Builders of automated lines for large bakeries need a floor-mounted six-axis industrial robot arm that lifts stacks of baking tins off one conveyor and sets them down on another. People can't lift these stacks all day, and a gantry would block the aisles. The arm works two or three shifts, indoors, in flour dust. It stands among conveyors on all sides, so it must serve the whole circle round its base. Maintenance staff must be able to change any motor on site without taking the arm apart.

The maker builds machines, with its own foundry and machine shop. It can't grind gear teeth and doesn't heat-treat its castings. It will build 3,000 arms a year.

| Target or limit | Value |
|---|---|
| Payload | 165 kg |
| Payload's centre of gravity | up to 300 mm ahead of the tool flange and 150 mm off its axis |
| Reach, first axis to wrist centre | 2,655 mm |
| Working circle | full 360°, no blind sector |
| Speed | 100°/s on the three main axes, 150°/s on the wrist axes |
| Repeatability | ±0.1 mm |
| Mass | at most 1,300 kg |
| Base with its sockets | within 900 x 700 mm |
| Tool interface | ISO 9409-1-125-6-M10 |
| Supply | existing cabinet: 200 V three-phase servo amplifiers, 90 V DC brake outputs, 5 V for encoders, 24 V for the tool |
| Main axes' hard stops | hold the loaded arm from full speed, should the control fail |
| Motor change | one hour |

**Design reasoning**

**1. What the load asks of each joint**

The payload's centre lies at most √(515² + 150²) = 536 mm from the wrist centre, because the flange stands 215 mm ahead of it. That gives 165 × 9.81 × 0.536 = 870 N m at the wrist. At full reach the payload alone loads the shoulder with 165 × 9.81 × 2.88 m = 4,660 N m, and I estimate another 4,700 N m for the links. These two figures shape the arm.

**2. Links, and an arm on one side**

The shoulder stands 312 mm ahead of J1, the lower arm is 1,075 mm long, and the wrist centre lies 1,280 mm along a forearm set 225 mm off the elbow axis. With J2 at its 76° limit the reach is 312 + 1,075 sin 76° + √(1,280² + 225²) = 2,655 mm.

The lower arm lies wholly to the left of the forearm's axis. A fork round the elbow would be stiffer, but the forearm couldn't fold past it. Beside a single arm, J3 gets 312° of travel.

**3. A spring carries half the shoulder's load**

Without help J2 would need about 9,400 N m, nearly twice the drive I can fit. A counterweight 0.5 m behind the axis would have to weigh 5,300 / (9.81 × 0.5) = 1,080 kg, which breaks the mass limit.

Three nested compression springs in a tilting case pull on a pin 200 mm behind J2. The pull is neutral with the arm upright. At 76° it is about 26.5 kN on a lever of 199 mm, or 5,300 N m. The springs reach about 740 MPa, so the wire must be shot-peened. Phenolic sleeves keep the coils apart.

**4. Wrist motors behind the elbow**

Three 12 kg motors at the wrist would add about 36 × 9.81 × 1.2 = 420 N m to J3, more than it has to spare. They stand behind the elbow gearbox and drive three concentric shafts through the forearm.

Their pinions have 34, 39 and 44 teeth, against wheels of 62, 57 and 52. All pairs have 96 mm centres. So stepped, each pinion passes any wheel in front of its own with at least 1 mm to spare, and each motor comes out alone.

At the wrist, one mitre pair turns the J5 reducer. J6 is driven by a smaller pair, three spur gears in the left leg of the tilting housing, and a second small pair.

**5. Drives**

Each joint turns on a bought cycloidal reducer whose main bearings are the joint's bearings; J5 has a ball bearing in the opposite leg as well. Rated torque is at most the motor's 30 or 12 N m × ratio × 0.8, held within the reducer's rating.

| Axis | Ratio | Rated, N m | Needed at rest, N m | Speed, °/s |
|---|---|---|---|---|
| J1 | 131 | 3,100 | no weight | 130 |
| J2 | 203 | 4,800 | about 4,600 | 115 |
| J3 | 185 | 4,400 | about 4,200 | 125 |
| J4 | 129 | 1,150 | about 910 | 180 |
| J5 | 117 | 1,000 | about 910 | 180 |
| J6 | 67 | 600 | 165 × 9.81 × 0.15 = 243 | 260 |

J2's worst forward pose isn't full reach. It comes with the arm leaned about 30° and the forearm level, where the spring's lever is still short.

The first gear stages lie ahead of the reducers, so their backlash is divided. At J1, 0.12 mm on a 132 mm pitch radius, divided by 35.6, is 0.07 mm at full reach.

**6. Gears without tooth grinding**

The spur gears are 42CrMo4, bought tempered to 30 HRC. Their bores or journals are ground first, and the teeth are hobbed from these, so no quench distorts them afterwards. The mitre gears are bought hardened and ground.

**7. Iron below the elbow, aluminium beyond it**

Base, turret and lower arm are ductile iron, because they take the blows of J1's and J2's stops. The wrist body and tilting housing are ductile iron too.

The elbow housing and forearm are A356. The forearm's straight tube alone would be about 13 kg heavier in iron and add about 90 N m at J3. As the castings aren't heat-treated, the tube's wall is 16 mm near the root and thins to 11 mm. At the end of the flare, about 3,000 N m on 230,000 mm³ gives 13 MPa.

**8. More than a full turn, with a hard stop**

A 40 mm pin at 286 mm radius against a fixed 40 mm post leaves only 344°. Here the pin pushes a dog 60 mm along two bars, so J1 gets ±185°. The dog then folds a pair of mild-steel tubes. J2 and J3 run into mild-steel cups. Whatever has folded is renewed after a crash.

**9. Cables**

The trunk rises through an 88 mm bore on the J1 axis. Its wires lie in a loose sleeve for 775 mm, so 185° of turn is 239° per metre, against the 360° that the screened cables allow. It loops past the shoulder, lies in a covered channel of the lower arm, and loops again to the elbow. A separate conduit takes the tool's lines along the forearm.

**Making**

- Large castings: sand moulded from drafted patterns with cores, then milled. At 3,000 a year this suits the foundry better than welding up closed boxes.
- J5 cover and gear cover: gravity die-cast aluminium.
- Shafts, pins and steel sleeves: turned, with most bearing seats ground.
- Covers and brackets: laser-cut steel, 3 mm for covers and 6 mm where tapped.
- Bought: motors with brakes and encoders, reducers, mitre gears, bearings, seals, sockets.

**Assembly and service**

1. Cable pipe, stop dog and J1 reducer go into the base, then the centre gear and the turret.
2. Fit the J2 reducer, the J2 and J1 motors and the lower arm.
3. Build the spring pack under a press, screw it into its case, hang this between its trunnions, pin it to the arm and fit the lid.
4. Build the three shafts into the forearm, join it to the elbow housing, hang both on the arm and add four motors.
5. Build the wrist apart and slide it on. Its pilot enters first, then the J4, J5 and J6 splines in turn.
6. Lay the harness, fill with grease and master the axes with pins in reamed 6 mm holes.

Before drawing any motor but J1's, support the arm or tool that it holds, since the brake leaves with it. J2 must be held both ways: with no payload, the spring's 5,300 N m at 76° outdoes the links' 4,700 and would throw the arm up. So each arm needs a steel tube, not yet in the model: 56 mm outside, 42 mm inside and 186 mm long, bevelled 3 mm outside at the eye's end to clear the arm's cast ears, and sawn lengthwise into halves. With J2 at 76°, 187 mm of the balancer's rod stand free between guide and eye. The halves go round it there, held by two hose clips, and take the spring's 26.5 kN at less than 100 MPa, even on the narrow ring where they meet the guide. Downward, the arm meets J2's front cup within about 1°. Even with the payload on, it rests there with (4,700 + 4,660 - 5,300) / 0.214 = 19 kN, against the 80 kN that folds the cup. Release the brake so that the arm settles, and only then draw the motor. If the motor can't drive J2 to 76°, sling the stretched arm from a hoist, release the brake, lower the arm and draw it down the last of the way against the spring. Shut the brake again before reaching for the rod, since the gap closes if the arm rises.

**Check against the brief**

- Payload and its offset: to be tested. By estimate the rated torques suffice, but J2 and J3 keep only about 4%, less than the links' masses are known to. These must be worked out from the finished model, and larger drives fitted if the margin goes.
- Reach: met, 2,655 mm.
- Full circle: met, 370°.
- Speed: met as top speeds, at least 115°/s and 180°/s. At 100°/s, J2's worst load takes 4,600 × 1.75 / 0.8 = 10 kW, and J3's 9 kW, from 5.5 kW motors, which they can give only briefly, so the mean load over the buyer's cycle must be worked out, then tested with full payload.
- Repeatability: to be tested.
- Mass: estimated at 1.1 to 1.2 t; to be weighed.
- Base: met, 805 x 610 mm over the sockets.
- Tool interface: met, six M10 on 125 mm round an 80 mm pilot.
- Supply: met in voltage, 200, 90, 5 and 24 V. The buyer must say whether the amplifiers give 35 A per main motor (94 A for a second) and 14 A per wrist motor.
- Hard stops: missed. J3's cup takes 2.1 kJ, too little: at 125°/s the payload has 1.3 kJ and the motor's rotor about 0.65, before any link is counted. J2's holds only if the drive also brakes. J1's tubes take 3.4 kJ, about half of what the loaded arm has at full reach and speed; beyond that its bars bend. J1's tubes must take about 2 × 3.4 = 6.8 kJ plus a margin for the rotor and the links' estimated masses, and J2's and J3's cups all of their energy without the drive. Longer ones let the arm overrun further, so J1's need a wider socket box beneath their bars, which covers two anchor holes that must then move, J2's need a balancer with more stroke, as today's cups stop its piston just short of the sleeves, and clearances must be checked.
- Motor change: to be timed.
- Flour dust: lip seals at the joints; to be tested. The dust can also explode: the buyer must say whether this is a classed zone, for which no motor or socket here is specified.
- Two or three shifts: not shown; the life of reducers, springs and moving cables is still to be calculated.
- 3,000 a year: to be proved in a pilot run.

Other weak spots:

- The elbow housing may see about 90 MPa in its sharpest corners at J3's peak, which is high for untreated A356. J3's cup loads it harder still: 80 kN × 0.21 m = 16,800 N m, against 10,000 at the peak. It needs strain gauges. As-cast A356 yields at about 85 MPa, and a broken elbow drops the load, so these corners first need larger radii and thicker walls, sized for the cup's blow, which cost J2 some margin.
- At J4's peak the bearing in the wrist's left leg carries about 2,900 × 0.8 / 0.16 = 14.5 kN, against a static rating of 16 kN. Its true share, with the payload's weight, must be settled before release; if it stays so close, fit a larger bearing or lower J4's peak.

The model that follows doesn't yet have the longer tubes and cups, with the wider box, the moved anchor holes and the balancer that they need, nor the elbow's larger radii and thicker walls. Their sizes must be worked out, and each change made and tested before release.

design.py (build123d, millimetres) builds the pieces and their assembly, and ends with product, the parts list, where each made piece names the folder of its shop programs. Its other words: bodies: what moves as one, the first standing still; joins: how the copies of a body hold; joints: a tree, each at 0 in the pose drawn; stops: copies that meet at the end of a range; loops: pins that close a linkage; couples: gears, screws, belts and cables; followers: pushed along until they touch; springs: their two ends; order: each copy with the way it comes from, and how far; show: about six seconds of the product at work; stands: false if it is held, hung or bolted down; mounted: what a wall, door or bench holds; pushed: stays until it is moved on; yearly: how many are made in a year; spec: the ratings, loads, sizes and flows of such a product; drives: what moves each axis; tools: tool points with their payload; harnesses: wires and cables with their ends, holds and runs, cut to length. Part 1 of 5:

FILE: design.py
"""Six-axis industrial robot, 165 kg payload, 2655 mm reach, with a spring balancer at the shoulder."""

import math
from collections import namedtuple
from functools import cache

from build123d import *


# ---------------------------------------------------------------- axes and pose
SHOULDER_X, SHOULDER_Z = 312, 670
ARM_LENGTH = 1075
ELBOW_OFFSET = 225
FOREARM_LENGTH = 1280
FLANGE_DISTANCE = 215
POSE = {"J1": 0, "J2": 14, "J3": -68, "J4": 90, "J5": -90, "J6": 0}  # J3 is counted from square to the lower arm
LIMITS = {"J1": (-185, 185), "J2": (-60, 76), "J3": (-79, 233), "J4": (-360, 360), "J5": (-125, 125), "J6": (-360, 360)}

# ---------------------------------------------------------------- fits and standard parts
LEAD = 0.5  # lead-in chamfer of bores, spigots and shaft ends
PLAY = 0.06  # comes off a pilot or a running shaft
PRESS, HEAVY_PRESS = 0.05, 0.07  # go onto a pressed shaft
RING_GRIP, LIGHT_GRIP, CUP_GRIP = 0.012, 0.008, 0.024  # m5 and N7 for the rings of the wrist's drive line, k5 for the smallest, N6 for its needle cup
HUB_PLAY, GLUE_PLAY = 0.02, 0.03  # comes off the land that centres a gear; goes onto a bore for retaining compound
SLOT_RUN, SLOT_PLAY = 2, 0.03  # beside a pilot, a dowel meets a radial slot that is so much longer and wider: the pilot centres, the dowel only clocks
DRAFT, WALL_DRAFT = 2, 1  # pockets, bosses and lugs; tall outside walls
SPOT_FACE = 2
DOWEL_SUNK = 10  # into its reducer
PITCH = {4: 0.7, 6: 1, 8: 1.25, 10: 1.5, 12: 1.75, 16: 2, 20: 2.5, 24: 3}
CLEARANCE = {4: 4.5, 6: 6.6, 8: 9, 10: 11, 12: 13.5, 16: 17.5}
HEAD = {4: 7, 6: 10, 8: 13, 10: 16, 12: 18, 16: 24}
HEXAGON = {4: 3, 6: 5, 8: 6, 10: 8, 12: 10, 16: 14}
Key = namedtuple("Key", "width height sunk length")
KEYS = {24: Key(8, 7, 4, 36), 32: Key(10, 8, 5, 50)}  # DIN 6885, by motor shaft
Circlip = namedtuple("Circlip", "thickness groove slot rim lug hole wide gap grams")
CIRCLIPS = {  # DIN 471, by shaft
    15: Circlip(1, 14.3, 1.1, 2.2, 3.6, 1.7, 3.4, 3.3, 0.7), 25: Circlip(1.2, 23.9, 1.3, 3, 4.4, 2, 4, 4, 1.9), 35: Circlip(1.5, 33, 1.6, 3.9, 5.6, 2.5, 5, 5, 4),
    40: Circlip(1.75, 37.5, 1.85, 4.4, 6, 2.5, 5, 5.6, 6), 55: Circlip(2, 52, 2.15, 5.4, 7.2, 2.5, 5, 6.6, 11.4),
}
BORE_CIRCLIPS = {28: Circlip(1.2, 29.4, 1.3, 2.9, 4.8, 2, 4.4, 5.8, 1.8), 35: Circlip(1.5, 37, 1.6, 3.4, 5.4, 2.5, 5, 7.4, 3.5)}  # DIN 472, by bore
SnapRing = namedtuple("SnapRing", "thickness groove slot rim grams")
SNAP_RINGS = {15: SnapRing(1.2, 14.4, 1.3, 1.75, 0.8), 35: SnapRing(1.5, 33.9, 1.6, 2.3, 2.9)}  # type SW, without lugs, by shaft
Bearing = namedtuple("Bearing", "bore outside width grams kind", defaults=["sealed ball bearing"])
BEARINGS = {
    "6201": Bearing(12, 32, 10, 37), "6202": Bearing(15, 35, 11, 45), "6902": Bearing(15, 28, 7, 16), "6807": Bearing(35, 47, 7, 29),
    "6907": Bearing(35, 55, 10, 75), "6010": Bearing(50, 80, 16, 260), "6911": Bearing(55, 80, 13, 185), "7202B": Bearing(15, 35, 11, 45, "open angular-contact ball bearing"),
}
NEEDLE_BEARING = Bearing(18, 24, 16, 18, "drawn-cup needle bearing HK1816")
SHIM, SHIMS = 0.5, {15: 21, 35: 45}  # DIN 988, by shaft; picked at assembly to set each mitre gear's mesh
END_WASHER, END_THREAD = (6.4, 17, 3), (6, 15)  # DIN 7349; a screw in the shaft's end clamps each small mitre gear
PLUG_PITCH, PLUG_THREAD = 1, 11  # ports for DIN 906 M10 x 1
OVERRUN = 1  # a stop is met so many degrees past the controller's limit
CUP_D, CUP_WALL, CUP_FLOOR = 42, 2.5, 4  # the stops of J2 and J3 are mild-steel cups that fold up at about 80 kN, and are then renewed
CUP_HEIGHTS, CUP_CIRCLES = {"J2": 60, "J3": 40}, {"J2": 214, "J3": 210}  # they take 3.2 and 2.1 kJ, so far from their axes
SHEET, PLATE = 3, 6  # covers; brackets, and whatever is tapped
CLIP_BAND, CLIP_LINER, CLIP_WIDTH = 1, 1.8, 15
TRUNK, BRANCH, LEADS, ARM_HOSE, ELBOW_HOSE, TOOL_HOSE = 30, 23, 14, 48, 39, 28  # across the bundles

# ---------------------------------------------------------------- motors: z = 0 is the flange's face, the shaft points to +z
Motor = namedtuple("Motor", "square flange body cap cap_d pilot circle screw shaft reach end_screw amps socket")
Socket = namedtuple("Socket", "size plug depth")
MAIN_MOTOR = Motor(174, 16, 190, 48, 166, 114.3, 200, 12, 32, 70, 12, 35, Socket("M40", 46, 16))
WRIST_MOTOR = Motor(130, 12, 158, 44, 120, 110, 145, 8, 24, 68, 10, 14, Socket("M23", 28, 12))
HUB_GAP = 10  # from a motor's face to its shaft's shoulder

# ---------------------------------------------------------------- cycloidal reducers: z = 0 is the face that the case is screwed to
Reducer = namedtuple("Reducer", "rim flange pilot back nose front carrier rear face bore screw sink out_screw ratio")
REDUCERS = {
    "J1": Reducer(480, 70, 400, -50, 410, 72, 390, -46, 80, 132, 16, 25, 16, 35.6),
    "J2": Reducer(370, 24, 300, -55, 300, 50, 280, -80, 62, 58, 12, 13, 16, 203),
    "J3": Reducer(312, 22, 250, -55, 250, 24, 232, -80, 34, 58, 12, 13, 12, 185),
    "J4": Reducer(221, 34, 176, -36, 180, 38, 166, -40, 40, 64, 10, 11, 10, 71),
    "J5": Reducer(208, 18, 170, -26, 160, 40, 144, -30, 44, 44, 8, 0, 10, 81),
    "J6": Reducer(200, 20, 130, -6, 160, 40, 120, -4, 45, 22, 8, 9, 8, 57),
}
J6_SQUARE = 170

# ---------------------------------------------------------------- gears
Gear = namedtuple("Gear", "module teeth")
J1_PINION, CENTRE_GEAR = Gear(3, 24), Gear(3, 88)
WRIST_PINIONS = {"J4": Gear(2, 34), "J5": Gear(2, 39), "J6": Gear(2, 44)}  # stepped: each pinion goes in clear of the wheels before its own
WRIST_WHEELS = {"J4": Gear(2, 62), "J5": Gear(2, 57), "J6": Gear(2, 52)}
LEG_GEAR = Gear(2, 28)
# The spur gears are hobbed last, from their ground bores, in steel that comes tempered to 30 HRC: no quench moves them, and the flanks run in.
BACKLASH = 0.06  # off each tooth
SPLINES = {15: Gear(0.5, 28), 35: Gear(0.5, 68), 55: Gear(1, 53)}  # involute, 20 degrees, by shaft
SPLINE_PLAY, SPLINE_TIP = 0.03, 0.2  # off the shaft's teeth, and off the tips' diameter
HOB_RUN_OUT = {0.5: 6.5, 1: 9}  # by module
Mitre = namedtuple("Mitre", "module teeth nose front back hub bore")  # the hub's nose, the teeth's front and the hub's back: from the cones' apex
LARGE_MITRE, SMALL_MITRE = Mitre(3, 28, 36, 36, 56, 50, 35), Mitre(2, 20, 14.5, 16, 32, 24, 15)
MITRE_END = SMALL_MITRE.nose + 0.5  # the shaft ends short of the washer
MITRE_LAND = 3  # of plain shaft, which centres the hub
END_FLOAT = 0.4  # at each end of what slides on a spline
J1_CENTRES = J1_PINION.module * (J1_PINION.teeth + CENTRE_GEAR.teeth) / 2
WRIST_CENTRES = WRIST_PINIONS["J4"].module * (WRIST_PINIONS["J4"].teeth + WRIST_WHEELS["J4"].teeth) / 2
LEG_CENTRES = LEG_GEAR.module * LEG_GEAR.teeth

# ---------------------------------------------------------------- base
FOOT, FOOT_HEIGHT = 610, 32
BASE_TOP, BASE_REAR = 245, -466
BASE_FLOOR = (160, 178)
BOX_WIDTH, BOX_HEIGHT = 330, 232
FOOT_PAD, FOOT_RELIEF = 132, 5
PANEL_Z = 120
BASE_CLIP = (-190, 0, 82)
EARTH_POINT = (-262, -55, 180)
PIPE_D, PIPE_SEAT, PIPE_BORE = 100, 98, 88
PIPE_FLANGE, PIPE_FLANGE_TOP, PIPE_RING = 132, 186, 107
RING_ROOM = 3  # for O-rings of 3.5

# ---------------------------------------------------------------- J1 stop: a pin under the turret pushes a dog along two bars, so that J1 passes half a turn each way
STOP_PIN_R, STOP_PIN_D, STOP_PIN_Z = 286, 40, (291, 370)
DOG_X, DOG_SIZE, DOG_HEEL = -297, (96, 40, 80), 6  # its rear end is sawn at this angle, clear of the wall's root
DOG_NOSE, NOSE_X, NOSE_Z, NOSE_CORNER, NOSE_ROOT = 20, -305, 288, 10, 2  # the dog is long on its bars, and milled thinner where the pin meets it
STOP_BAR_D, STOP_BARS = 25, [(-326, 294), (-271, 262)]  # x and z: one bar runs beside the pin and one below it, so that the pin strikes near their middle
CRUSH_TUBE = (30, 2, 50)  # outside, wall, length: a pair folds up between dog and ear at about 100 kN, takes 3.4 kJ in 35, and is then renewed
DOG_TRAVEL = round(STOP_PIN_R * math.sin(math.radians(LIMITS["J1"][1] + OVERRUN - 180)) + (STOP_PIN_D + DOG_NOSE) / 2)
DOG_EAR, DOG_EAR_X, DOG_EAR_Y = 31, (-385, -225), DOG_TRAVEL + DOG_SIZE[1] / 2 + CRUSH_TUBE[2]
EAR_FOOT, EAR_STEP, EAR_TOP = BOX_HEIGHT - 20, (-281, STOP_PIN_Z[0] - 5), 319  # ahead of the step, the pin passes over the ears
EAR_ROOF, EAR_WALL, EAR_ROOT = 32, 32, 12  # the box's roof under the ears, the wall that joins them behind the dog, and the radius between these

# ---------------------------------------------------------------- turret
TABLE_R, TABLE_RIM, TABLE_TOP, TABLE_LEFT = 320, 324, 390, 335
TABLE_BOTTOM, TABLE_HUB_R, TURRET_PARTING = 319, 218, 372  # only the milled hub comes down to the J1 reducer's case
GEAR_Z, GEAR_WIDTH, GEAR_ROOM = 340, 25, 369
J1_MOTOR_ANGLE, J1_MOTOR_Z, PEDESTAL = 260, 468, 198
WALL_Y, WALL, BUTTRESS_Y = 37, 46, 0  # the wall's middle; its thickness and the buttress's face at the table
J2_SEAT_Y, J2_MOTOR_Y = 60, -60
J2_STOP_Y, J2_STOP_LENGTH, J2_LUG_ANGLES = 64, 110, (41, 56)  # the arm's lug lies between these angles, from x toward z
FORK_PAD_X, FORK_PAD_Y, FORK_PAD_Z = -70, 344, 352

# ---------------------------------------------------------------- balancer: z runs from the trunnions to the arm's pin
PIVOT_X, PIVOT_Y, PIVOT_Z = -295, 215, 650
CRANK, CRANK_DROP = 200, 7  # from J2 back and down to the rod's pin
CASE_R, CASE_BORE, CASE_REAR, CASE_FRONT, COLLAR_R = 134, 236, -215, 285, 142
CASE_WALL, LID_SEAT_D, LID_SEAT = 12, 190, 4
CASE_HALF, CHEEK_GAP, CHEEK = 148, 2, 50
PIN_D, BUSH_D = 40, 44
BUSH_POCKET = 21
SPRING_SEAT, SEAT_STEP, SEAT_PLAY, HEAD_NOSE = 280, 13, 2, 326  # each spring sits a step ahead of the one round it; the steps reach past the wires' middles
GUIDE_D, GUIDE_REAR, GUIDE_FRONT = 60, 130, 332
WIPER, WIPER_LIP, WIPER_SUNK = (50, 7), 3, 2  # the lip lies below the guide's face, on which the unpinned eye lands
EYE_R, EYE_WIDTH, EYE_NECK, EYE_FOOT, EYE_LOCK = 34, 44, 72, 60, 50
EAR_HALF, EAR_GAP = 52, 52
PISTON_FACE, PISTON_THICKNESS, PISTON_WEB = -591, 10, (-583, -563)  # from the pin
Spring = namedtuple("Spring", "outer wire coils free")
SPRINGS = {  # with closed and ground ends, nested 5 apart: 67 N/mm and 14 to 27 kN together, 740 MPa at most
    "Outer spring": Spring(234, 22, 8.5, 710), "Second spring": Spring(180, 18, 11, 660), "Inner spring": Spring(134, 14, 14.75, 630),
}
SLEEVES = {"Outer sleeve": "Outer spring", "Inner sleeve": "Second spring"}  # each is bonded into the head, stands in this spring, guides the next one and keeps their coils apart
SLEEVE_WALL, SLEEVE_LENGTH, SLEEVE_GLUE = 2, 235, 0.2
SPRING_PILOTS = {name: s.outer - 2 * s.wire - SEAT_PLAY for name, s in SPRINGS.items()}

# ---------------------------------------------------------------- lower arm: z runs from J2 to J3
ARM_ROWS = [  # z, rear x, front x, inner y
    (-40, -168, 168, 93), (60, -168, 196, 94), (150, -118, 211, 99), (240, -64, 218, 115), (340, -42, 217, 132), (460, -39, 210, 144),
    (580, -42, 200, 153), (690, -48, 190, 162), (780, -62, 181, 176), (860, -90, 173, 208), (930, -124, 166, 226), (1010, -147, 158, 227), (1090, -148, 148, 227),
]
ARM_OUTER, ARM_PAD, ARM_PARTING, ARM_WALL = 294, 300, 256, 12
SHOULDER_HUB_R, SHOULDER_HUB_Y, SHOULDER_WEB_Y = 183, 88, 154
ELBOW_HUB_R, ELBOW_HUB_Y, ELBOW_WEB_Y = 160, 222, 272
CHANNEL_X, CHANNEL_WIDTH, CHANNEL_FLOOR = 68, 76, 250
ARM_COVER, ARM_COVER_Y, ARM_COVER_Z = (160, 250), 304, 565
CORE_HOLE_D, CORE_HOLES = 44, [(90, 297), (64, 755)]

# ---------------------------------------------------------------- elbow and forearm: x runs from J3 along the forearm
J3_SEAT_Y, J3_MOTOR_Y = 196, 30
GEARBOX_REAR, GEARBOX_FRONT, GEARBOX_HALF = 146, 265, 138
ELBOW_CHEEK_Y, ELBOW_PAD_Y, ELBOW_SHELF_Z, GEARBOX_CREST = (96, 146), 150, 165, 142
ELBOW_PARTING, J3_RIM_Y = 112, 178
J3_STOP_Y, J3_LUG_ANGLES = 175, (5.5, 20.5)  # the elbow's lug lies between these angles, from x toward z
GEARBOX_ROOM = (168, 233)
WRIST_MOTOR_ANGLES = {"J4": 45, "J5": 135, "J6": 225}
WHEEL_X, WHEEL_WIDTH = {"J6": 171, "J5": 191, "J4": 216}, 13
TUBE_D, TUBE_WALL, BELL_D, BELL_RIM = 158, 11, 235, (6, 22)  # the rim's height and width
ROOT_D, ROOT_FLANGE, ROOT_FLARE, ROOT_END = 264, 28, 200, 400
ROOT_WALL, WALL_END = 16, 700  # the wall thins toward the wrist
J4_SEAT_X = 1010
FOREARM_BOSSES, BOSS_HEIGHT = (420, 590, 760), 90
J6_BEARING_X, J4_BEARING_X = 158, 257
FRONT_BEARINGS_X = {"J4": 950, "J5": 1027, "J6": 1072}
J4_TUBE_D, J5_HUB_D, J6_BAR_D, J4_SEAL_X = 60, 40, 22, 937
Seal = namedtuple("Seal", "shaft outside width seat")  # seat: the x of its back
GEARBOX_SEALS = {"J4": Seal(J4_TUBE_D, 72, 8, 281), "J5": Seal(J5_HUB_D, 47, 4, 211), "J6": Seal(J6_BAR_D, 28, 4, 208)}  # one on each shaft keeps the grease in the gearbox

# ---------------------------------------------------------------- wrist: from its centre, x to the flange, y along J5
WRIST_FLANGE_D, NECK_D, BARREL_R, BARREL_HALF = 178, 112, 74, 60
J5_SEAT_Y, J6_SEAT_X = -90, 150
LEG_Y, LEG_R, LEG_FLOOR = (62, 104), 74, 84
LEG_GEAR_Y = (86, 100)
LEG_BEARING, LEG_SEAL = BEARINGS["6010"], Seal(50, 58, 4, LEG_Y[0])  # the leg's bearing shares J4's torque with the J5 reducer
LEG_STEP_Y = LEG_SEAL.seat + LEG_SEAL.width  # between their bores
CROSS_BEARINGS_Y, MITRE_ROOM = (32, 63), 29
CROSS_BORE, CROSS_SHOULDER, CROSS_COLLAR = BEARINGS["7202B"].outside, 30, 20
CROSS_TOP, CROSS_CIRCLIP_Y = CROSS_BEARINGS_Y[1] + BEARINGS["7202B"].width, CROSS_BEARINGS_Y[1] - BORE_CIRCLIPS[CROSS_BORE].thickness
CROSS_GROOVE_Y = CROSS_CIRCLIP_Y - 0.05
CARTRIDGE_BEARINGS_X = (-119, -66)
J5_SPLIT, J6_SPLIT = (-200, -150), (-176, -174)  # where each long shaft ends and its stub begins
COVER_RIM_D, GEAR_COVER = 212, 12
TOOL_RIM, TOOL_CIRCLE, TOOL_PILOT = 160, 125, 80  # ISO 9409-1-125-6-M10


# ================================================================ frames
def on_x(x, y=0, z=0, way=1):
    """A plane square to x; its own x is the piece's y."""
    return Plane((x, y, z), x_dir=(0, 1, 0), z_dir=(way, 0, 0))


def on_y(y, x=0, z=0, way=1):
    """A plane square to y; its own x is the piece's x."""
    return Plane((x, y, z), x_dir=(1, 0, 0), z_dir=(0, way, 0))


def on_z(z, x=0, y=0, way=1):
    """A plane square to z; its own x is the piece's x."""
    return Plane((x, y, z), x_dir=(1, 0, 0), z_dir=(0, 0, way))


def polar(r, angle):
    return r * math.cos(math.radians(angle)), r * math.sin(math.radians(angle))


def beside(r, angle, aside):
    """A point of a radial line, moved square to it, counter-clockwise."""
    return tuple(a + b for a, b in zip(polar(r, angle), polar(aside, angle + 90)))


def draw_in(height, angle=DRAFT):
    """What the draft takes off a side over this height."""
    return height * math.tan(math.radians(angle))


def leaning(plane, foot, angle=WALL_DRAFT):
    """A face that stands square on the plane foot, leaned back by its draft."""
    hinge, rise = Axis((0, 0, 0), plane.z_dir.cross(foot.z_dir)), foot.z_dir * foot.to_local_coords(plane.origin).Z
    return Plane(plane.origin - rise + rise.rotate(hinge, angle), plane.x_dir.rotate(hinge, angle), plane.z_dir.rotate(hinge, angle))


def ring(d, count, start=0):
    return [polar(d / 2, start + 360 * k / count) for k in range(count)]


def grouped(d, middles, count, step):
    return [polar(d / 2, middle + step * (k - (count - 1) / 2)) for middle in middles for k in range(count)]


def grid(width, height):
    return [(u * width / 2, v * height / 2) for u, v in ((-1, -1), (1, -1), (1, 1), (-1, 1))]


ARM = Pos(SHOULDER_X, 0, SHOULDER_Z) * Rot(0, POSE["J2"], 0)
ELBOW = ARM * Pos(0, 0, ARM_LENGTH) * Rot(0, -POSE["J3"], 0)
WRIST = ELBOW * Pos(FOREARM_LENGTH, 0, ELBOW_OFFSET) * Rot(POSE["J4"], 0, 0)
TILT = WRIST * Rot(0, POSE["J5"], 0)
FOREARM = ELBOW * on_x(0, 0, ELBOW_OFFSET).location  # these frames have z along their shafts
NECK = WRIST * on_x(0).location
SHAFTS = NECK * Pos(0, 0, -FOREARM_LENGTH)
TOOL = TILT * on_x(0).location * Rot(0, 0, POSE["J6"])
LEG_AXES = [TILT * on_y(0, k * LEG_CENTRES).location for k in range(3)]
PIN_AT = (ARM * Pos(-CRANK, PIVOT_Y, -CRANK_DROP)).position
BALANCER_SPAN = PIN_AT - Vector(PIVOT_X, PIVOT_Y, PIVOT_Z)
BALANCER = Pos(PIVOT_X, PIVOT_Y, PIVOT_Z) * Rot(0, math.degrees(math.atan2(BALANCER_SPAN.X, BALANCER_SPAN.Z)), 0)
ROD = BALANCER * Pos(0, 0, BALANCER_SPAN.length)
SPRING_LENGTH = SPRING_SEAT - BALANCER_SPAN.length - PISTON_FACE
TABLE, TABLE_SKIRT, ELBOW_SPLIT = on_z(TABLE_TOP), on_z(TURRET_PARTING, way=-1), on_y(ELBOW_PARTING, way=-1)  # the drafts start from these

REDUCER_SEATS = {
    "J1": on_z(BASE_TOP), "J2": on_y(J2_SEAT_Y, SHOULDER_X, SHOULDER_Z), "J3": on_y(J3_SEAT_Y),
    "J4": on_z(J4_SEAT_X), "J5": on_y(J5_SEAT_Y, way=-1), "J6": on_x(J6_SEAT_X),
}
MOTOR_SEATS = {
    "J1": on_z(J1_MOTOR_Z, *polar(J1_CENTRES, J1_MOTOR_ANGLE)), "J2": on_y(J2_MOTOR_Y, SHOULDER_X, SHOULDER_Z, -1), "J3": on_y(J3_MOTOR_Y, way=-1),
    **{axis: on_x(GEARBOX_REAR, polar(WRIST_CENTRES, a)[0], ELBOW_OFFSET + polar(WRIST_CENTRES, a)[1], -1) for axis, a in WRIST_MOTOR_ANGLES.items()},
}
AXES = list(POSE)
MAIN_AXES, WRIST_AXES = AXES[:3], AXES[3:]
MOTORS = dict(zip(AXES, [MAIN_MOTOR] * 3 + [WRIST_MOTOR] * 3))
SOCKET_TURNS = {"J1": 180, "J2": 0, "J3": 90, "J4": -90, "J5": 180, "J6": 180}
REDUCER_AT = {axis: link * REDUCER_SEATS[axis].location for axis, link in zip(AXES, (Pos(), Pos(), ELBOW, FOREARM, TILT, TILT))}
MOTOR_AT = {axis: link * MOTOR_SEATS[axis].location * Rot(180, 0, SOCKET_TURNS[axis]) for axis, link in zip(AXES, [Pos()] * 2 + [ELBOW] * 4)}
CARRIER_AT = {
    "J1": REDUCER_AT["J1"], "J2": ARM * on_y(J2_SEAT_Y).location, "J3": ARM * on_y(J3_SEAT_Y, 0, ARM_LENGTH).location,
    "J4": SHAFTS * Pos(0, 0, J4_SEAT_X), "J5": WRIST * REDUCER_SEATS["J5"].location, "J6": TOOL * Pos(0, 0, J6_SEAT_X),
}
CASE_BOLTS = {
    "J1": ring(444, 16, 11.25), "J2": ring(340, 20, 9), "J3": ring(284, 16, 11.25),
    "J4": ring(200, 16, 11.25), "J5": ring(191, 10, 18), "J6": grouped(178, (45, 135, 225, 315), 2, 24),
}
CARRIER_BOLTS = {
    "J1": grouped(350, (55, 98, 140, 200, 313), 3, 10), "J2": grouped(236, (30, 150, 270), 6, 17), "J3": grouped(200, (40, 160, 280), 7, 14),
    "J4": ring(140, 10, 18), "J5": grouped(123, (0,), 8, 35), "J6": ring(100, 12, 15),
}
GREASE_WAYS = {"J1": ring(230, 3, 20), "J2": ring(236, 3, 90), "J3": ring(200, 3, 100), "J4": ring(88, 3), "J5": ring(74, 3)}  # along the carriers' crankshafts
J1_FACE = BASE_TOP + REDUCERS["J1"].face
WRIST_REAR = J4_SEAT_X + REDUCERS["J4"].face - FOREARM_LENGTH

# ================================================================ features
# A casting's machining is a list of these. Each lies on a plane whose z points out of the metal.
Faced = namedtuple("Faced", "plane")
Bore = namedtuple("Bore", "plane d depth lead", defaults=[LEAD])
Spigot = namedtuple("Spigot", "plane d depth lead", defaults=[LEAD])
Drilled = namedtuple("Drilled", "plane points d depth")
Reamed = namedtuple("Reamed", "plane points d depth")
Tapped = namedtuple("Tapped", "plane points d depth")
Sunk = namedtuple("Sunk", "plane points d depth")
Grooved = namedtuple("Grooved", "plane points d depth")
Slotted = namedtuple("Slotted", "plane d depth lead", defaults=[LEAD])  # for a dowel, along the plane's x
Port = namedtuple("Port", "plane points depth d", defaults=[10])  # a grease way, tapped for its plug
# A turned piece: (diameter, from, to) outside and inside, some of them splined, and (size, from) for the circlip grooves of shaft and bore.
Turned = namedtuple("Turned", "outside inside grooves bore_grooves", defaults=[(), (), ()])
Splined = namedtuple("Splined", "d start end")
CENTRE = [(0, 0)]


def zero_mark(plane):
    """One of the two holes across a joint that take the mastering gauge's pins when the axis stands at zero."""
    return Reamed(plane, CENTRE, 6, 8)


def dowel_slot(face, at, d, proud):
    """A radial slot in a face, for the dowel that stands so far out of its mate."""
    return Slotted(Plane(face.origin + at, x_dir=at, z_dir=face.z_dir), d + SLOT_PLAY, proud + END_FLOAT)


def drill_depth(hole):
    return hole.depth + 2 * PITCH[hole.d]


def outline(points):
    """A polygon; a third number rounds that corner."""
    with BuildSketch() as shape:
        with BuildLine():
            Polyline(*[p[:2] for p in points], close=True)
        make_face()
        for u, v, radius in (p for p in points if any(p[2:])):
            fillet(shape.vertices().sort_by_distance((u, v, 0))[0], radius)
    return shape.sketch


def spun(points, plane=Plane.XY):
    """An outline of (radius, height) revolved about a plane's z."""
    with BuildPart() as solid:
        revolve(Plane.XZ * outline(points), Axis.Z)
    return plane * solid.part


def slab(plane, shape, height, edge=0, taper=0):
    """A sketch or outline raised from a plane, with its rims rounded."""
    with BuildPart() as solid:
        with BuildSketch(plane):
            add(outline(shape) if isinstance(shape, list) else shape)
        extrude(amount=height, taper=taper)
        if edge:
            rims = solid.edges().group_by(Axis(plane.origin, plane.z_dir))
            fillet(rims[0] + rims[-1], edge)
    return solid.part


def parted(plane, shape, above, below, edge=0, taper=DRAFT):
    """A sketch or outline on a parting, drafted both ways, with its rims rounded."""
    with BuildPart() as solid:
        add(slab(plane, shape, above, taper=taper))
        add(slab(plane, shape, below, taper=taper).mirror(plane))
        if edge:
            rims = solid.edges().group_by(Axis(plane.origin, plane.z_dir))
            fillet(rims[0] + rims[-1], edge)
    return solid.part


def rib(plane, shape, thickness, edge):
    """A wall about an upright plane, so thick at the turret's table and drafted on both sides."""
    sides = [leaning(Plane(plane.origin, z_dir=way * plane.z_dir).offset(thickness / 2), TABLE) for way in (-1, 1)]
    with BuildPart() as solid:
        add(slab(plane.offset(-thickness), shape, 2 * thickness))
        for side in sides:
            split(bisect_by=side, keep=Keep.BOTTOM)
        fillet([rim for face in solid.faces() if abs(face.normal_at().dot(plane.z_dir)) > 0.9 for rim in face.edges()], edge)
    return solid.part


def sector(radii, angles, grown, corner):
    """A lug's outline between two radial faces, each grown by its draft."""
    (inner, outer), (first, last) = radii, angles
    return [(*beside(*at), corner) for at in ((inner, first, -grown), (outer, first, -grown), (outer, last, grown), (inner, last, grown))]


def cup_seat(axis, centre, angle, way, lean):
    """On a lug's drafted side: the cup's mouth lies on the radial line at this angle, and its seat counter-clockwise of that if way is 1."""
    return Plane(centre.location * Rot(0, 0, angle) * Pos(CUP_CIRCLES[axis], way * CUP_HEIGHTS[axis]) * Rot(way * (90 - lean), 0, 0))


def boss(plane, d, height, edge=2):
    """A drafted round boss whose top lies on the plane."""
    return spun([(0, 0), (d / 2, 0, edge), (d / 2 + draw_in(height), -height), (0, -height)], plane)


def tube(outside, wall, length, start=0):
    with BuildPart() as solid:
        with BuildSketch(on_z(start)):
            Circle(outside / 2)
            Circle(outside / 2 - wall, mode=Mode.SUBTRACT)
        extrude(amount=length)
    return solid.part


def oblong(x0, x1, y0, y1, radius):
    return [(x0, y0, radius), (x1, y0, radius), (x1, y1, radius), (x0, y1, radius)]


def lofted(sections, ruled=False):
    """A solid through (plane, outline) sections."""
    with BuildPart() as solid:
        loft([plane * outline(points) for plane, points in sections], ruled=ruled)
    return solid.part


def blend(solid, radius):
    """Adds a solid to the part that is being built, with a fillet where the two meet."""
    add(solid)
    fillet(edges(Select.NEW), radius)


def cutters(cut):
    """The metal that one machined feature takes away."""
    r = cut.d / 2
    if isinstance(cut, Bore):
        mouth = [(r + cut.lead, 0), (r, -cut.lead)] if cut.lead else [(r, 0)]
        return [spun([(0, 0), *mouth, (r, -cut.depth), (0, -cut.depth)], cut.plane)]
    if isinstance(cut, Slotted):
        with BuildPart() as slot:
            for width, depth, taper in ((cut.d, cut.depth, 0), (cut.d + 2 * cut.lead, cut.lead, 45)):
                with BuildSketch(cut.plane.reverse()):
                    SlotCenterToCenter(SLOT_RUN, width)
                extrude(amount=depth, taper=taper)
        return [slot.part]
    if isinstance(cut, (Tapped, Port)):
        pitch, thread, deep = (PITCH[cut.d], cut.depth, drill_depth(cut)) if isinstance(cut, Tapped) else (PLUG_PITCH, PLUG_THREAD, cut.depth)
        core = r - pitch / 2
        floor = [(r, -thread), (core, -thread), (core, -deep), (0, -deep - 0.6 * core)]
    else:
        floor = [(r, -cut.depth), (0, -cut.depth - (0 if isinstance(cut, (Sunk, Grooved)) else 0.6 * r))]
    tool = spun([(0, 0), (r, 0), *floor])
    return [cut.plane * Pos(u, v) * tool for u, v in cut.points]


def machine(cuts):
    """Takes the features out of the part that is being built."""
    for kind in (Bore, Grooved, Slotted, Sunk, Drilled, Reamed, Tapped, Port):
        if tools := [tool for cut in cuts if isinstance(cut, kind) for tool in cutters(cut)]:
            add(tools, mode=Mode.SUBTRACT)


def screw_holes(plane, points, size, depth, sink=0):
    """Clearance holes, counterbored if the heads are sunk."""
    return [Drilled(plane, points, CLEARANCE[size], depth), *([Sunk(plane, points, HEAD[size] + 2, sink)] if sink else [])]


def motor_seat(axis, depth):
    seat, motor = MOTOR_SEATS[axis], MOTORS[axis]
    throat = [Bore(seat.offset(-9), 100, depth - 9, 0)] if depth > 9 else []
    return [Bore(seat, motor.pilot, 9), *throat, Tapped(seat, ring(motor.circle, 4, 45), motor.screw, 2 * motor.screw - 0.5)]


def contour(steps, side):
    """(radius, z) along steps, with a lead-in at both ends; side is 1 outside and -1 in a bore."""
    points = [(d / 2, z) for d, start, end in steps for z in (start, end)]
    (r0, z0), (r1, z1) = points[0], points[-1]
    return [(r0 - side * LEAD, z0), (r0, z0 + LEAD), *points[1:-1], (r1, z1 - LEAD), (r1 - side * LEAD, z1)]


def spline_of(d):
    return SPLINES[min(SPLINES, key=lambda size: abs(size - d))]


def splined_end(d, end, seat):
    """The steps from a shaft's end to its next seat: the teeth, and the relief in which the hob runs out."""
    module, teeth = SPLINES[d]
    last = seat + math.copysign(HOB_RUN_OUT[module], end - seat)
    steps = [Splined(d - SPLINE_TIP, *sorted((end, last))), (module * (teeth - 2.5) - 0.15, *sorted((last, seat)))]
    return steps if end < seat else steps[::-1]


def splined_bore(d, start, end):
    return Splined(d - 4 * SPLINES[d].module + SPLINE_TIP, start, end)


def spline_flanks(gear, play, heights=(-1.25, 0)):
    """Points along each flank in turn, round a spline that has a tooth on +x."""
    side = flank(*gear, play, (*heights, 1 - SPLINE_TIP / 4 / gear.module))
    return [[polar(r, 360 * k / gear.teeth - way * half) for r, half in side[::way]] for k in range(gear.teeth) for way in (1, -1)]


@cache
def spline_section(gear, play=0):
    flanks = spline_flanks(gear, play)
    with BuildSketch() as section:
        with BuildLine():
            for points, following in zip(flanks, flanks[1:] + flanks[:1]):
                ThreePointArc(*points)
                Line(points[-1], following[0])
        make_face()
    return section.sketch


def turned(sizes):
    """A stepped shaft or sleeve with its circlip grooves and splines."""
    outside = contour(sizes.outside, 1)
    inside = contour(sizes.inside, -1) if sizes.inside else [(0, outside[0][1]), (0, outside[-1][1])]
    with BuildPart() as shaft:
        revolve(Plane.XZ * outline(outside + inside[::-1]), Axis.Z)
        for d, z in sizes.grooves:
            with BuildSketch(on_z(z)):
                Circle(d / 2 + 1)
                Circle(CIRCLIPS[d].groove / 2, mode=Mode.SUBTRACT)
            extrude(amount=CIRCLIPS[d].slot, mode=Mode.SUBTRACT)
        for d, z in sizes.bore_grooves:
            with BuildSketch(on_z(z)):
                Circle(BORE_CIRCLIPS[d].groove / 2)
            extrude(amount=BORE_CIRCLIPS[d].slot, mode=Mode.SUBTRACT)
        for d, start, end in (step for step in sizes.outside if isinstance(step, Splined)):
            with BuildSketch(on_z(start)):
                Circle(d / 2 + 1)
                add(spline_section(spline_of(d), SPLINE_PLAY), mode=Mode.SUBTRACT)
            extrude(amount=end - start, mode=Mode.SUBTRACT)
        for d, start, end in (step for step in sizes.inside if isinstance(step, Splined)):
            add(slab(on_z(start), spline_section(spline_of(d)), end - start), mode=Mode.SUBTRACT)
    return shaft.part


def keyway_top(d):
    return d / 2 + KEYS[d].height - KEYS[d].sunk + 0.3


def keyway(d, start, end):
    """The slot in a hub, toward +x."""
    half = KEYS[d].width / 2
    return slab(on_z(start), [(0, -half), (keyway_top(d), -half), (keyway_top(d), half), (0, half)], end - start)


def flank(module, teeth, backlash, heights=(-0.9, -0.5, 0, 0.5, 1.1)):
    """(radius, half angle of the tooth) up an involute of 20 degrees, at heights in modules over the pitch circle."""
    pitch, pressure = module * teeth / 2, math.radians(20)
    base = pitch * math.cos(pressure)
    half = (math.pi * module / 2 - backlash) / (2 * pitch) + math.tan(pressure) - pressure
    radii = [pitch + module * k for k in heights]
    rolls = [math.acos(min(base / r, 1)) for r in radii]
    return [(r, math.degrees(half - math.tan(a) + a)) for r, a in zip(radii, rolls)]


def tooth_gap(module, teeth, backlash=BACKLASH):
    """One gap between two teeth, on +x."""
    side = [polar(r, 180 / teeth - half) for r, half in flank(module, teeth, backlash)]
    root = (module * (teeth / 2 - 1.25), side[0][1] - 0.3 * module)
    with BuildSketch() as gap:
        with BuildLine():
            Line((root[0], 0), root)
            RadiusArc(root, side[0], 0.42 * module)
            Spline(*side)
            Line(side[-1], (side[-1][0] + module, 0))
            mirror(about=Plane.XZ)
        make_face()
    return gap.sketch


def tooth_gaps(gear, start, end):
    """All the gaps of a spur gear that has a tooth on +x."""
    gap = slab(on_z(start - 1), tooth_gap(*gear), end - start + 2)
    return [Rot(0, 0, 360 * (k + 0.5) / gear.teeth) * gap for k in range(gear.teeth)]


# ================================================================ cable clips
Clip = namedtuple("Clip", "d body link plane")  # the plane lies under the bundle, with x toward the screw


def clip_reach(d):
    """From the bundle's axis to the screw."""
    return d / 2 + 9


def clip_height(d):
    return d / 2 + CLIP_LINER + CLIP_BAND


def clip_thread(name):
    return Tapped(CLIPS[name].plane, [(clip_reach(CLIPS[name].d), 0)], 6, 12)


BASE_BRACKET, BASE_BRACKET_BOLTS = on_x(EARTH_POINT[0], 10, 168, -1), [(-18, 0), (18, 0)]
BRIDGE, BRIDGE_BOLTS = leaning(on_y(WALL_Y - WALL / 2, 0, 690, -1), TABLE), [(92, -14), (92, 14)]
SHOULDER_BRACKET = Plane((10, ARM_PAD, 250), (-1, 0, 0), (0, 1, 0))
ELBOW_BRACKET = on_y(ELBOW_PAD_Y, 205, 250)
CLIPS = {
    "base": Clip(TRUNK, "base", Pos(), Plane(BASE_CLIP, (0, 1, 0), (0, 0, -1))),
    "bridge": Clip(TRUNK, "turret", Pos(), BRIDGE.offset(PLATE)),
    "J2 leads": Clip(LEADS, "turret", Pos(), leaning(Plane(MOTOR_SEATS["J1"].origin + (PEDESTAL / 2, 0, -50), (0, 0, 1), (1, 0, 0)), TABLE)),
    "table": Clip(BRANCH, "turret", Pos(), Plane((-20, 115, TABLE_TOP + 4), (0.6, -0.8, 0), (0, 0, 1))),
    "apron": Clip(ARM_HOSE, "turret", Pos(), Plane((235, 296, TABLE_TOP + 4), (0.28, -0.96, 0), (0, 0, 1))),
    "shoulder": Clip(ARM_HOSE, "arm", ARM, on_y(ARM_PAD + PLATE, 0, 125)),
    "arm": Clip(ARM_HOSE, "arm", ARM, Plane((60, ARM_PAD, 880), (-1, 0, 0), (0, 1, 0))),
    "elbow": Clip(ELBOW_HOSE, "elbow", ELBOW, Plane((345, 108, ELBOW_SHELF_Z), (-0.8, 0.6, 0), (0, 0, -1))),
    "gearbox": Clip(BRANCH, "elbow", ELBOW, Plane((172, 10, ELBOW_OFFSET - GEARBOX_HALF), (0, 1, 0), (0, 0, -1))),
    **{f"forearm {k + 1}": Clip(TOOL_HOSE, "elbow", FOREARM, on_y(BOSS_HEIGHT + SHEET, -14, x)) for k, x in enumerate(FOREARM_BOSSES)},
    "wrist": Clip(TOOL_HOSE, "tilt", TILT, Plane((163, -74, -J6_SQUARE / 2 - 1), (-1, 0, 0), (0, 0, -1))),
}
BRACKET_CLIPS = ("base", "bridge", "shoulder", "elbow")
TOOL_CLIPS = [name for name, clip in CLIPS.items() if clip.d == TOOL_HOSE]


# ================================================================ base
PANEL = on_x(BASE_REAR, 0, PANEL_Z, -1)
PANEL_SIZE, PANEL_WINDOW = (306, 200), (256, 150)
PANEL_BOLTS = grid(282, 176) + [(0, -88), (0, 88)]
ANCHORS = grid(528, 400) + grid(400, 528)  # for M20 anchors
BASE_TOOLING = Drilled(on_z(FOOT_HEIGHT), grid(284, 572), 7, FOOT_HEIGHT)
PIPE_BOLTS, EARTH = ring(119, 4, 45), on_x(*EARTH_POINT, -1)
EYEBOLTS = Tapped(on_z(FOOT_HEIGHT), grid(524, 524), 20, FOOT_HEIGHT + 5)  # four M20 eyebolts lift the robot
BASE_DRAIN = Port(on_y(248, 0, 181), CENTRE, 64)
BASE_CUTS = [
    Faced(on_z(0, way=-1)), Faced(REDUCER_SEATS["J1"]), Faced(on_z(BASE_FLOOR[1])),
    Bore(REDUCER_SEATS["J1"], REDUCERS["J1"].pilot, 54),
    Bore(on_z(BASE_FLOOR[1]), PIPE_RING, RING_ROOM), Bore(on_z(BASE_FLOOR[1] - RING_ROOM), PIPE_SEAT, BASE_FLOOR[1] - RING_ROOM - BASE_FLOOR[0]),
    Tapped(on_z(BASE_FLOOR[1]), PIPE_BOLTS, 6, 10), Tapped(EARTH, CENTRE, 6, 14),
    Tapped(REDUCER_SEATS["J1"], CASE_BOLTS["J1"], 16, 29),
    Drilled(on_z(FOOT_HEIGHT), ANCHORS, 24, FOOT_HEIGHT), Sunk(on_z(FOOT_HEIGHT), ANCHORS, 44, SPOT_FACE),
    Tapped(PANEL, PANEL_BOLTS, 6, 12), Tapped(BASE_BRACKET, BASE_BRACKET_BOLTS, 6, 12), BASE_TOOLING,
    *[Reamed(on_y(way * (DOG_EAR_Y + DOG_EAR), *at, way), CENTRE, STOP_BAR_D, DOG_EAR + 2) for way in (-1, 1) for at in STOP_BARS],
    EYEBOLTS, BASE_DRAIN, zero_mark(on_y(-245, 0, 228, -1)),
]


def base_cone():
    return spun([(0, 10), (298, 10), (296, 34), (274, 52, 40), (248, 170, 200), (243, BASE_TOP), (0, BASE_TOP)])


def stop_ears():
    """The J1 stop's two ears and the wall between them."""
    (rear, front), (step, low), inner, outer = DOG_EAR_X, EAR_STEP, DOG_EAR_Y - draw_in(EAR_ROOT, WALL_DRAFT), DOG_EAR_Y + DOG_EAR
    with BuildPart() as ears:
        add(slab(on_z(EAR_FOOT), oblong(rear, front, -outer, outer, 8), EAR_TOP - EAR_FOOT, 4, WALL_DRAFT))
        add(slab(on_z(BOX_HEIGHT), oblong(rear + EAR_WALL, 0, -inner, inner, EAR_ROOT + 1), EAR_TOP - EAR_FOOT, EAR_ROOT, -WALL_DRAFT), mode=Mode.SUBTRACT)
        add(slab(on_y(BOX_WIDTH / 2, way=-1), [(step - 24, EAR_TOP), (step, low, 12), (0, low), (0, EAR_TOP)], BOX_WIDTH), mode=Mode.SUBTRACT)
    return ears.part


@cache
def base_skin():
    with BuildPart() as skin:
        add(slab(Plane.XY, oblong(-FOOT / 2, FOOT / 2, -FOOT / 2, FOOT / 2, 45), FOOT_HEIGHT, taper=DRAFT))
        fillet(skin.edges().group_by(Axis.Z)[-1], 6)
        add(base_cone())
        half = BOX_WIDTH / 2
        add(slab(on_x(BASE_REAR), [(-half - 4, 0), (half + 4, 0), (half - 4, BOX_HEIGHT, 14), (4 - half, BOX_HEIGHT, 14)], 330))
        add(slab(on_z(12), oblong(-130, 44, -298, -150, 16), 160, 8, DRAFT))  # step on the right side
        add(stop_ears())
    return skin.part


@cache
def base_casting():
    with BuildPart() as base:
        add(base_skin())
        add(spun([(0, 0), (256, 0), (254, 50, 30), (231, BASE_FLOOR[0], 16), (0, BASE_FLOOR[0])]), mode=Mode.SUBTRACT)
        well = [(0, BASE_FLOOR[1]), (68, BASE_FLOOR[1]), (72, 174), (194, 174, 10), (196, BASE_TOP), (0, BASE_TOP)]
        add(spun(well), mode=Mode.SUBTRACT)
        roof = slab(on_y(BOX_WIDTH / 2, DOG_EAR_X[0], BOX_HEIGHT, -1), [(-40, 0), (-8, -EAR_ROOF, 20), (240, -EAR_ROOF), (240, 0)], BOX_WIDTH)
        add(slab(on_x(BASE_REAR + 18), oblong(-147, 147, 19, 218, 14), 290, 8) - base_cone() - roof, mode=Mode.SUBTRACT)  # room behind the sockets
        add(slab(on_x(-300), oblong(-90, 90, 34, 150, 25), 120), mode=Mode.SUBTRACT)  # cable tunnel
        add(slab(on_z(-12), oblong(-112, 26, -280, -140, 14), 166, 6, DRAFT), mode=Mode.SUBTRACT)
        with BuildSketch(PANEL):
            RectangleRounded(*PANEL_WINDOW, 16)
        extrude(amount=-20, mode=Mode.SUBTRACT)
        add([boss(BASE_BRACKET.shift_origin(BASE_BRACKET.from_local_coords(p)), 22, 20) for p in BASE_BRACKET_BOLTS])
        add(boss(EARTH, 22, 28))
        with BuildSketch():  # the foot stands on its four corners
            Rectangle(2 * FOOT, FOOT - 2 * FOOT_PAD)
            Rectangle(FOOT - 2 * FOOT_PAD, 2 * FOOT)
        extrude(amount=FOOT_RELIEF, mode=Mode.SUBTRACT)
    return base.part


def make_base():
    with BuildPart() as base:
        add(base_casting())
        machine(BASE_CUTS)
    return base.part


DOG_MIDDLE = (DOG_X, 0, BOX_HEIGHT + 3 + DOG_SIZE[2] / 2)
DOG_HOLES = Drilled(on_y(-DOG_SIZE[1] / 2, way=-1), STOP_BARS, STOP_BAR_D + 0.5, DOG_SIZE[1])
BAR_GROOVE = DOG_EAR_Y + DOG_EAR + 1
STOP_BAR = Turned([(STOP_BAR_D - PLAY, -BAR_GROOVE - 5, DOG_EAR_Y + 4), (STOP_BAR_D + PRESS, DOG_EAR_Y + 4, BAR_GROOVE + 5)],  # pressed into one ear
                  grooves=[(STOP_BAR_D, -BAR_GROOVE - CIRCLIPS[STOP_BAR_D].slot), (STOP_BAR_D, BAR_GROOVE)])
STOP_PIN = Turned([(STOP_PIN_D + HEAVY_PRESS, *STOP_PIN_Z)])


def make_stop_dog():
    length, width, height = DOG_SIZE
    end, top, lean = length / 2, height / 2, draw_in(height / 2, DOG_HEEL)
    with BuildPart() as dog:
        with BuildSketch(on_y(0, DOG_X, DOG_MIDDLE[2], -1)):
            add(outline([(lean - end, -top), (end, -top), (end, top), (-lean - end, top)]))
        extrude(amount=width / 2, both=True)
        rebate = slab(on_z(NOSE_Z), oblong(NOSE_X, 0, DOG_NOSE / 2, width, NOSE_CORNER), height, NOSE_ROOT)
        add([rebate, rebate.mirror(Plane.XZ)], mode=Mode.SUBTRACT)
        machine([DOG_HOLES])
    return dog.part


def make_stop_bar():
    return turned(STOP_BAR)


def make_crush_tube():
    return tube(*CRUSH_TUBE)


def make_stop_pin():
    return turned(STOP_PIN)


# ================================================================ turret
CHEEKS = [on_y(PIVOT_Y + way * (CASE_HALF + CHEEK_GAP + CHEEK), PIVOT_X, PIVOT_Z, way) for way in (-1, 1)]
TRUNNION_BOLTS = ring(68, 4, 45)
BUTTRESS = leaning(on_y(BUTTRESS_Y, way=-1), TABLE)
BUTTRESS_OUTLINE = [(-290, 400, 10), (-122, 400, 10), (-100, 714, 10), (-196, 710, 16), (-290, 514, 40)]
BUTTRESS_BOLTS = [(-140, 674), (-140, 584), (-140, 434), (-248, 524)]
GUARD = leaning(on_y(TABLE_LEFT, 125, 360), TABLE_SKIRT, DRAFT)
GUARD_BOLTS = [(-25, 0), (25, 0)]
TURRET_TOOLING = Drilled(on_z(TABLE_TOP), [(-255, -80), (-190, -190), (140, -230), (232, -150), (275, 175), (190, 290), (-60, 290), (-220, 140)], 7, 24)  # for the fixture
WALL_TOOLING = Drilled(on_y(BUTTRESS_Y, way=-1), [(-170, 685), (-125, 635), (-135, 530), (-170, 555), (-180, 630), (-210, 600), (-60, 742), (70, 760), (100, 480)], 7, WALL_Y + WALL / 2 - BUTTRESS_Y)  # for the fixture
TURRET_PORTS = [Port(on_y(J2_MOTOR_Y + 14, SHOULDER_X - 116, SHOULDER_Z, -1), CENTRE, 27), Port(on_z(TABLE_TOP, 100, -50), CENTRE, 27)]
FORK_PADS = [leaning(on_y(way * FORK_PAD_Y, FORK_PAD_X, FORK_PAD_Z, way), TABLE_SKIRT, DRAFT) for way in (-1, 1)]  # for the transport brackets
FORK_BOLTS = [(-36, 0), (0, 0), (36, 0)]
PEDESTAL_SIDE = leaning(on_y(MOTOR_SEATS["J1"].origin.Y - PEDESTAL / 2, -10, 448, -1), TABLE)  # tapped for the user's equipment, and closed by screws
J2_STOPS = {-1: J2_LUG_ANGLES[0] - LIMITS["J2"][1] - OVERRUN, 1: J2_LUG_ANGLES[1] - LIMITS["J2"][0] + OVERRUN}

J2_CUP_SEATS = [cup_seat("J2", on_y(J2_STOP_Y, SHOULDER_X, SHOULDER_Z, -1), angle, way, -DRAFT) for way, angle in J2_STOPS.items()]
TURRET_CUTS = [
    Faced(on_z(TABLE_BOTTOM, way=-1)), Bore(on_z(TABLE_BOTTOM, way=-1), REDUCERS["J1"].carrier, J1_FACE - TABLE_BOTTOM),
    Bore(on_z(GEAR_ROOM, way=-1), 120, 12),
    *screw_holes(on_z(TABLE_TOP), CARRIER_BOLTS["J1"], 16, TABLE_TOP - J1_FACE, 20),
    Faced(MOTOR_SEATS["J1"]), *motor_seat("J1", 9),
    Faced(MOTOR_SEATS["J2"]), *motor_seat("J2", 9),
    Faced(REDUCER_SEATS["J2"]), Bore(REDUCER_SEATS["J2"], REDUCERS["J2"].pilot, 57), Tapped(REDUCER_SEATS["J2"], CASE_BOLTS["J2"], 12, 23),
    *[Faced(cheek) for cheek in CHEEKS], Reamed(CHEEKS[1], CENTRE, PIN_D, 2 * (CASE_HALF + CHEEK_GAP + CHEEK)),
    *[Tapped(cheek, TRUNNION_BOLTS, 8, 18) for cheek in CHEEKS],
    Tapped(BUTTRESS, BUTTRESS_BOLTS, 6, 12), Tapped(GUARD, GUARD_BOLTS, 6, 12), Tapped(BRIDGE, BRIDGE_BOLTS, 6, 12),
    *[clip_thread(name) for name in ("table", "apron", "J2 leads")], *TURRET_PORTS, TURRET_TOOLING, WALL_TOOLING,
    Reamed(on_z(TABLE_BOTTOM, STOP_PIN_R, 0, -1), CENTRE, STOP_PIN_D, STOP_PIN_Z[1] - TABLE_BOTTOM), *[Tapped(seat, CENTRE, 6, 10) for seat in J2_CUP_SEATS],
    *[Tapped(pad, FORK_BOLTS, 16, 24) for pad in FORK_PADS], Tapped(PEDESTAL_SIDE, FORK_BOLTS, 10, 15),
    zero_mark(on_y(-TABLE_R, 0, 340, -1)), zero_mark(on_x(SHOULDER_X + 188, 44, SHOULDER_Z)),
]


UPRIGHT = [(378, -246, -110, 262, 320), (470, -290, -190, 322, 374), (560, -326, -236, 364, 408), (PIVOT_Z, -342, -248, 369, 411)]  # z, then x and y from and to


def shoulder_room():
    return spun([(0, J2_SEAT_Y), (147, J2_SEAT_Y), (144, -24, 3), (51, -24), (50, J2_MOTOR_Y), (0, J2_MOTOR_Y)], on_y(0, SHOULDER_X, SHOULDER_Z))


def pinion_room():
    floor = GEAR_Z - 6 - J1_MOTOR_Z
    return spun([(0, 0), (48, 0), (44, floor, 3), (0, floor)], MOTOR_SEATS["J1"])


@cache
def turret_casting():
    shoulder, wall_middle, pocket_floor = on_y(0, SHOULDER_X, SHOULDER_Z), on_y(WALL_Y, way=-1), TURRET_PARTING - 1
    with BuildSketch() as table:
        Circle(TABLE_R)
        add(outline([(-265, 60), (250, 60), (345, 240, 40), (345, TABLE_LEFT, 40), (-265, TABLE_LEFT, 40)]))
        fillet([v for v in table.vertices() if abs(math.hypot(v.X, v.Y) - TABLE_R) < 0.01 and v.Y > 1], 60)
    with BuildSketch() as pockets:  # between the ribs under the table
        add(table.sketch)
        offset(amount=-18)
        Circle(TABLE_HUB_R, mode=Mode.SUBTRACT)
        with PolarLocations(400, 8, 38):
            Rectangle(400, 16, mode=Mode.SUBTRACT)
        add(outline([(200, -48), (TABLE_R, -48), (TABLE_R, 44), (200, 44)]), mode=Mode.SUBTRACT)  # solid round the stop pin
        offset(amount=-8)
        offset(amount=8)
    with BuildSketch() as wall:  # from the shoulder back to the balancer's trunnion, with a window for the cables
        add(outline([(-290, 375), (290, 375), (300, 420, 60), (440, 560), (330, 846, 30), (-352, 716, 55), (-366, 610, 50), (-296, 545, 60)]))
        add(outline([(-100, 340), (72, 340), (72, 668, 40), (22, 712, 40), (-90, 712, 20)]), mode=Mode.SUBTRACT)
    with BuildPart() as turret:
        add(parted(on_z(TURRET_PARTING), table.sketch, TABLE_TOP - TURRET_PARTING, TURRET_PARTING - TABLE_RIM))
        fillet(turret.edges().group_by(Axis.Z)[-1], 12)
        add([slab(on_z(TABLE_RIM - 5), pocket, pocket_floor - TABLE_RIM + 5, 4, DRAFT) for pocket in pockets.faces()], mode=Mode.SUBTRACT)
        add([boss(on_z(TABLE_BOTTOM, x, 0, -1), d, 8, 0) for x, d in ((0, 2 * TABLE_HUB_R - 4), (STOP_PIN_R, 60))])

        blend(rib(wall_middle, wall.sketch, WALL, 8), 12)
        add(slab(BUTTRESS.offset(-30), [(-297, 376), (-116, 376), (-92, 722, 14), (-202, 718, 20), (-297, 517, 44)], 30, 4))
        blend(lofted([(on_z(z), oblong(*sides, 12)) for z, *sides in UPRIGHT]), 8)
        add(rib(on_y(TABLE_LEFT - 16, way=-1), [(-200, 376, 6), (44, 376, 6), (14, 428, 16), (-190, 428, 8)], 16, 5))  # kerb along the left edge
        for cheek in CHEEKS:
            add(spun([(0, 0), (56, 0, 4), (58, -CHEEK, 4), (0, -CHEEK)], cheek))

        add(spun([(0, J2_SEAT_Y), (188, J2_SEAT_Y), (187, 10, 12), (166, 6, 5), (163, -40, 16), (0, -40)], shoulder))
        blend(slab(MOTOR_SEATS["J2"].offset(-24), oblong(-93, 93, -93, 93, 18), 24, taper=DRAFT), 8)
        add(boss(TURRET_PORTS[0].plane, 30, 12))
        for x, foot in ((183, -185), (275, -120)):  # ribs that brace the shoulder
            add(rib(on_x(x), [(40, 376, 10), (foot - 1, 376, 10), (foot, 402, 10), (-48, 490, 90), (-30, 600, 10), (40, 600, 10)], 28, 8))
        add(slab(on_y(40, way=-1), [(270, 376), (306, 376), (318, 425, 60), (440, 562), (410, 590), (270, 440)], 72, 9))
        half = PEDESTAL / 2 + draw_in(TABLE_TOP - TURRET_PARTING, WALL_DRAFT)
        blend(slab(MOTOR_SEATS["J1"].offset(TURRET_PARTING - J1_MOTOR_Z), oblong(-half, half, -half, half, 18), J1_MOTOR_Z - TURRET_PARTING, taper=WALL_DRAFT), 8)
        for x, width, sides in ((FORK_PAD_X, 112, (286, FORK_PAD_Y)), (FORK_PAD_X, 112, (-FORK_PAD_Y, -308)), (-190, 56, (-FORK_PAD_Y, -322))):
            add(parted(TABLE_SKIRT, oblong(x - width / 2, x + width / 2, *sides, 6), 2 * (TURRET_PARTING - FORK_PAD_Z) + 3, 3))
        near, rim_room = CUP_HEIGHTS["J2"] - draw_in(J2_STOP_Y - WALL_Y), boss(shoulder.offset(J2_SEAT_Y + 37), 380, 40)
        for way, angle in J2_STOPS.items():  # the cups' lugs reach over the reducer's rim
            corners = [(*beside(r, angle, way * (near + aside)), corner) for r, aside, corner in ((135, 0, 5), (240, 0, 5), (240, 30, 40), (155, J2_STOP_LENGTH, 10), (135, J2_STOP_LENGTH, 10))]
            add(parted(on_y(WALL_Y, SHOULDER_X, SHOULDER_Z, -1), corners, 12, 50, 2) - rim_room)
        for name in ("table", "apron"):
            add(boss(CLIPS[name].plane.shift_origin(CLIPS[name].plane.from_local_coords((clip_reach(CLIPS[name].d) / 2, 0))), CLIPS[name].d + 14, 10))

        add([shoulder_room(), pinion_room()], mode=Mode.SUBTRACT)
        add(spun([(0, TABLE_BOTTOM), (142, TABLE_BOTTOM), (140, GEAR_ROOM, 3), (54, GEAR_ROOM), (53, TURRET_PARTING), (54, 400), (0, 400)]), mode=Mode.SUBTRACT)
    return turret.part


def make_turret():
    with BuildPart() as turret:
        add(turret_casting())
        machine(TURRET_CUTS)
    return turret.part


# ================================================================ lower arm
ARM_COVER_SEAT = on_y(ARM_COVER_Y, CHANNEL_X, ARM_COVER_Z)
ARM_COVER_BOLTS = grid(128, 205)
BRACKET_BOLTS = [(-40, 0), (40, 0)]
ARM_BOSSES = [(-42, 880), (-18, 770), (140, 770), (172, 350), (172, 240)]
TIE_HOLES = [(8, 829 + 21 * k) for k in range(4)]  # for the harness's ties
J3_LUG, J2_LUG = on_y(235, 0, ARM_LENGTH, -1), on_y(130, way=-1)  # the stop lugs' roots
J3_STOPS = {-1: J3_LUG_ANGLES[0] + LIMITS["J3"][0] - OVERRUN, 1: J3_LUG_ANGLES[1] + LIMITS["J3"][1] + OVERRUN}
J3_CUP_SEATS = [cup_seat("J3", on_y(J3_STOP_Y, 0, ARM_LENGTH, -1), angle, way, DRAFT) for way, angle in J3_STOPS.items()]
NAMEPLATE = Plane((82, 153, 520), (1, 0, 0), (0, -1, 0.08))
ARM_PORTS = [Port(on_y(SHOULDER_WEB_Y), GREASE_WAYS["J2"], 35), Port(on_y(ELBOW_WEB_Y, 0, ARM_LENGTH), GREASE_WAYS["J3"], 45)]
HUB_POCKETS = on_y(ELBOW_HUB_Y + 6, 0, ARM_LENGTH, -1)  # the screws' heads lie under the milled face
ARM_TOOLING = [Drilled(on_y(114, way=-1), grouped(298, (90,), 2, 24), 7, 80), Drilled(HUB_POCKETS, ring(266, 2), 7, 70)]  # for the fixture
EAR = on_y(PIVOT_Y + EAR_HALF, -CRANK, -CRANK_DROP)
EAR_SIDES = [on_y(PIVOT_Y + way * (EAR_HALF + SPOT_FACE), -CRANK, -CRANK_DROP, way) for way in (-1, 1)]
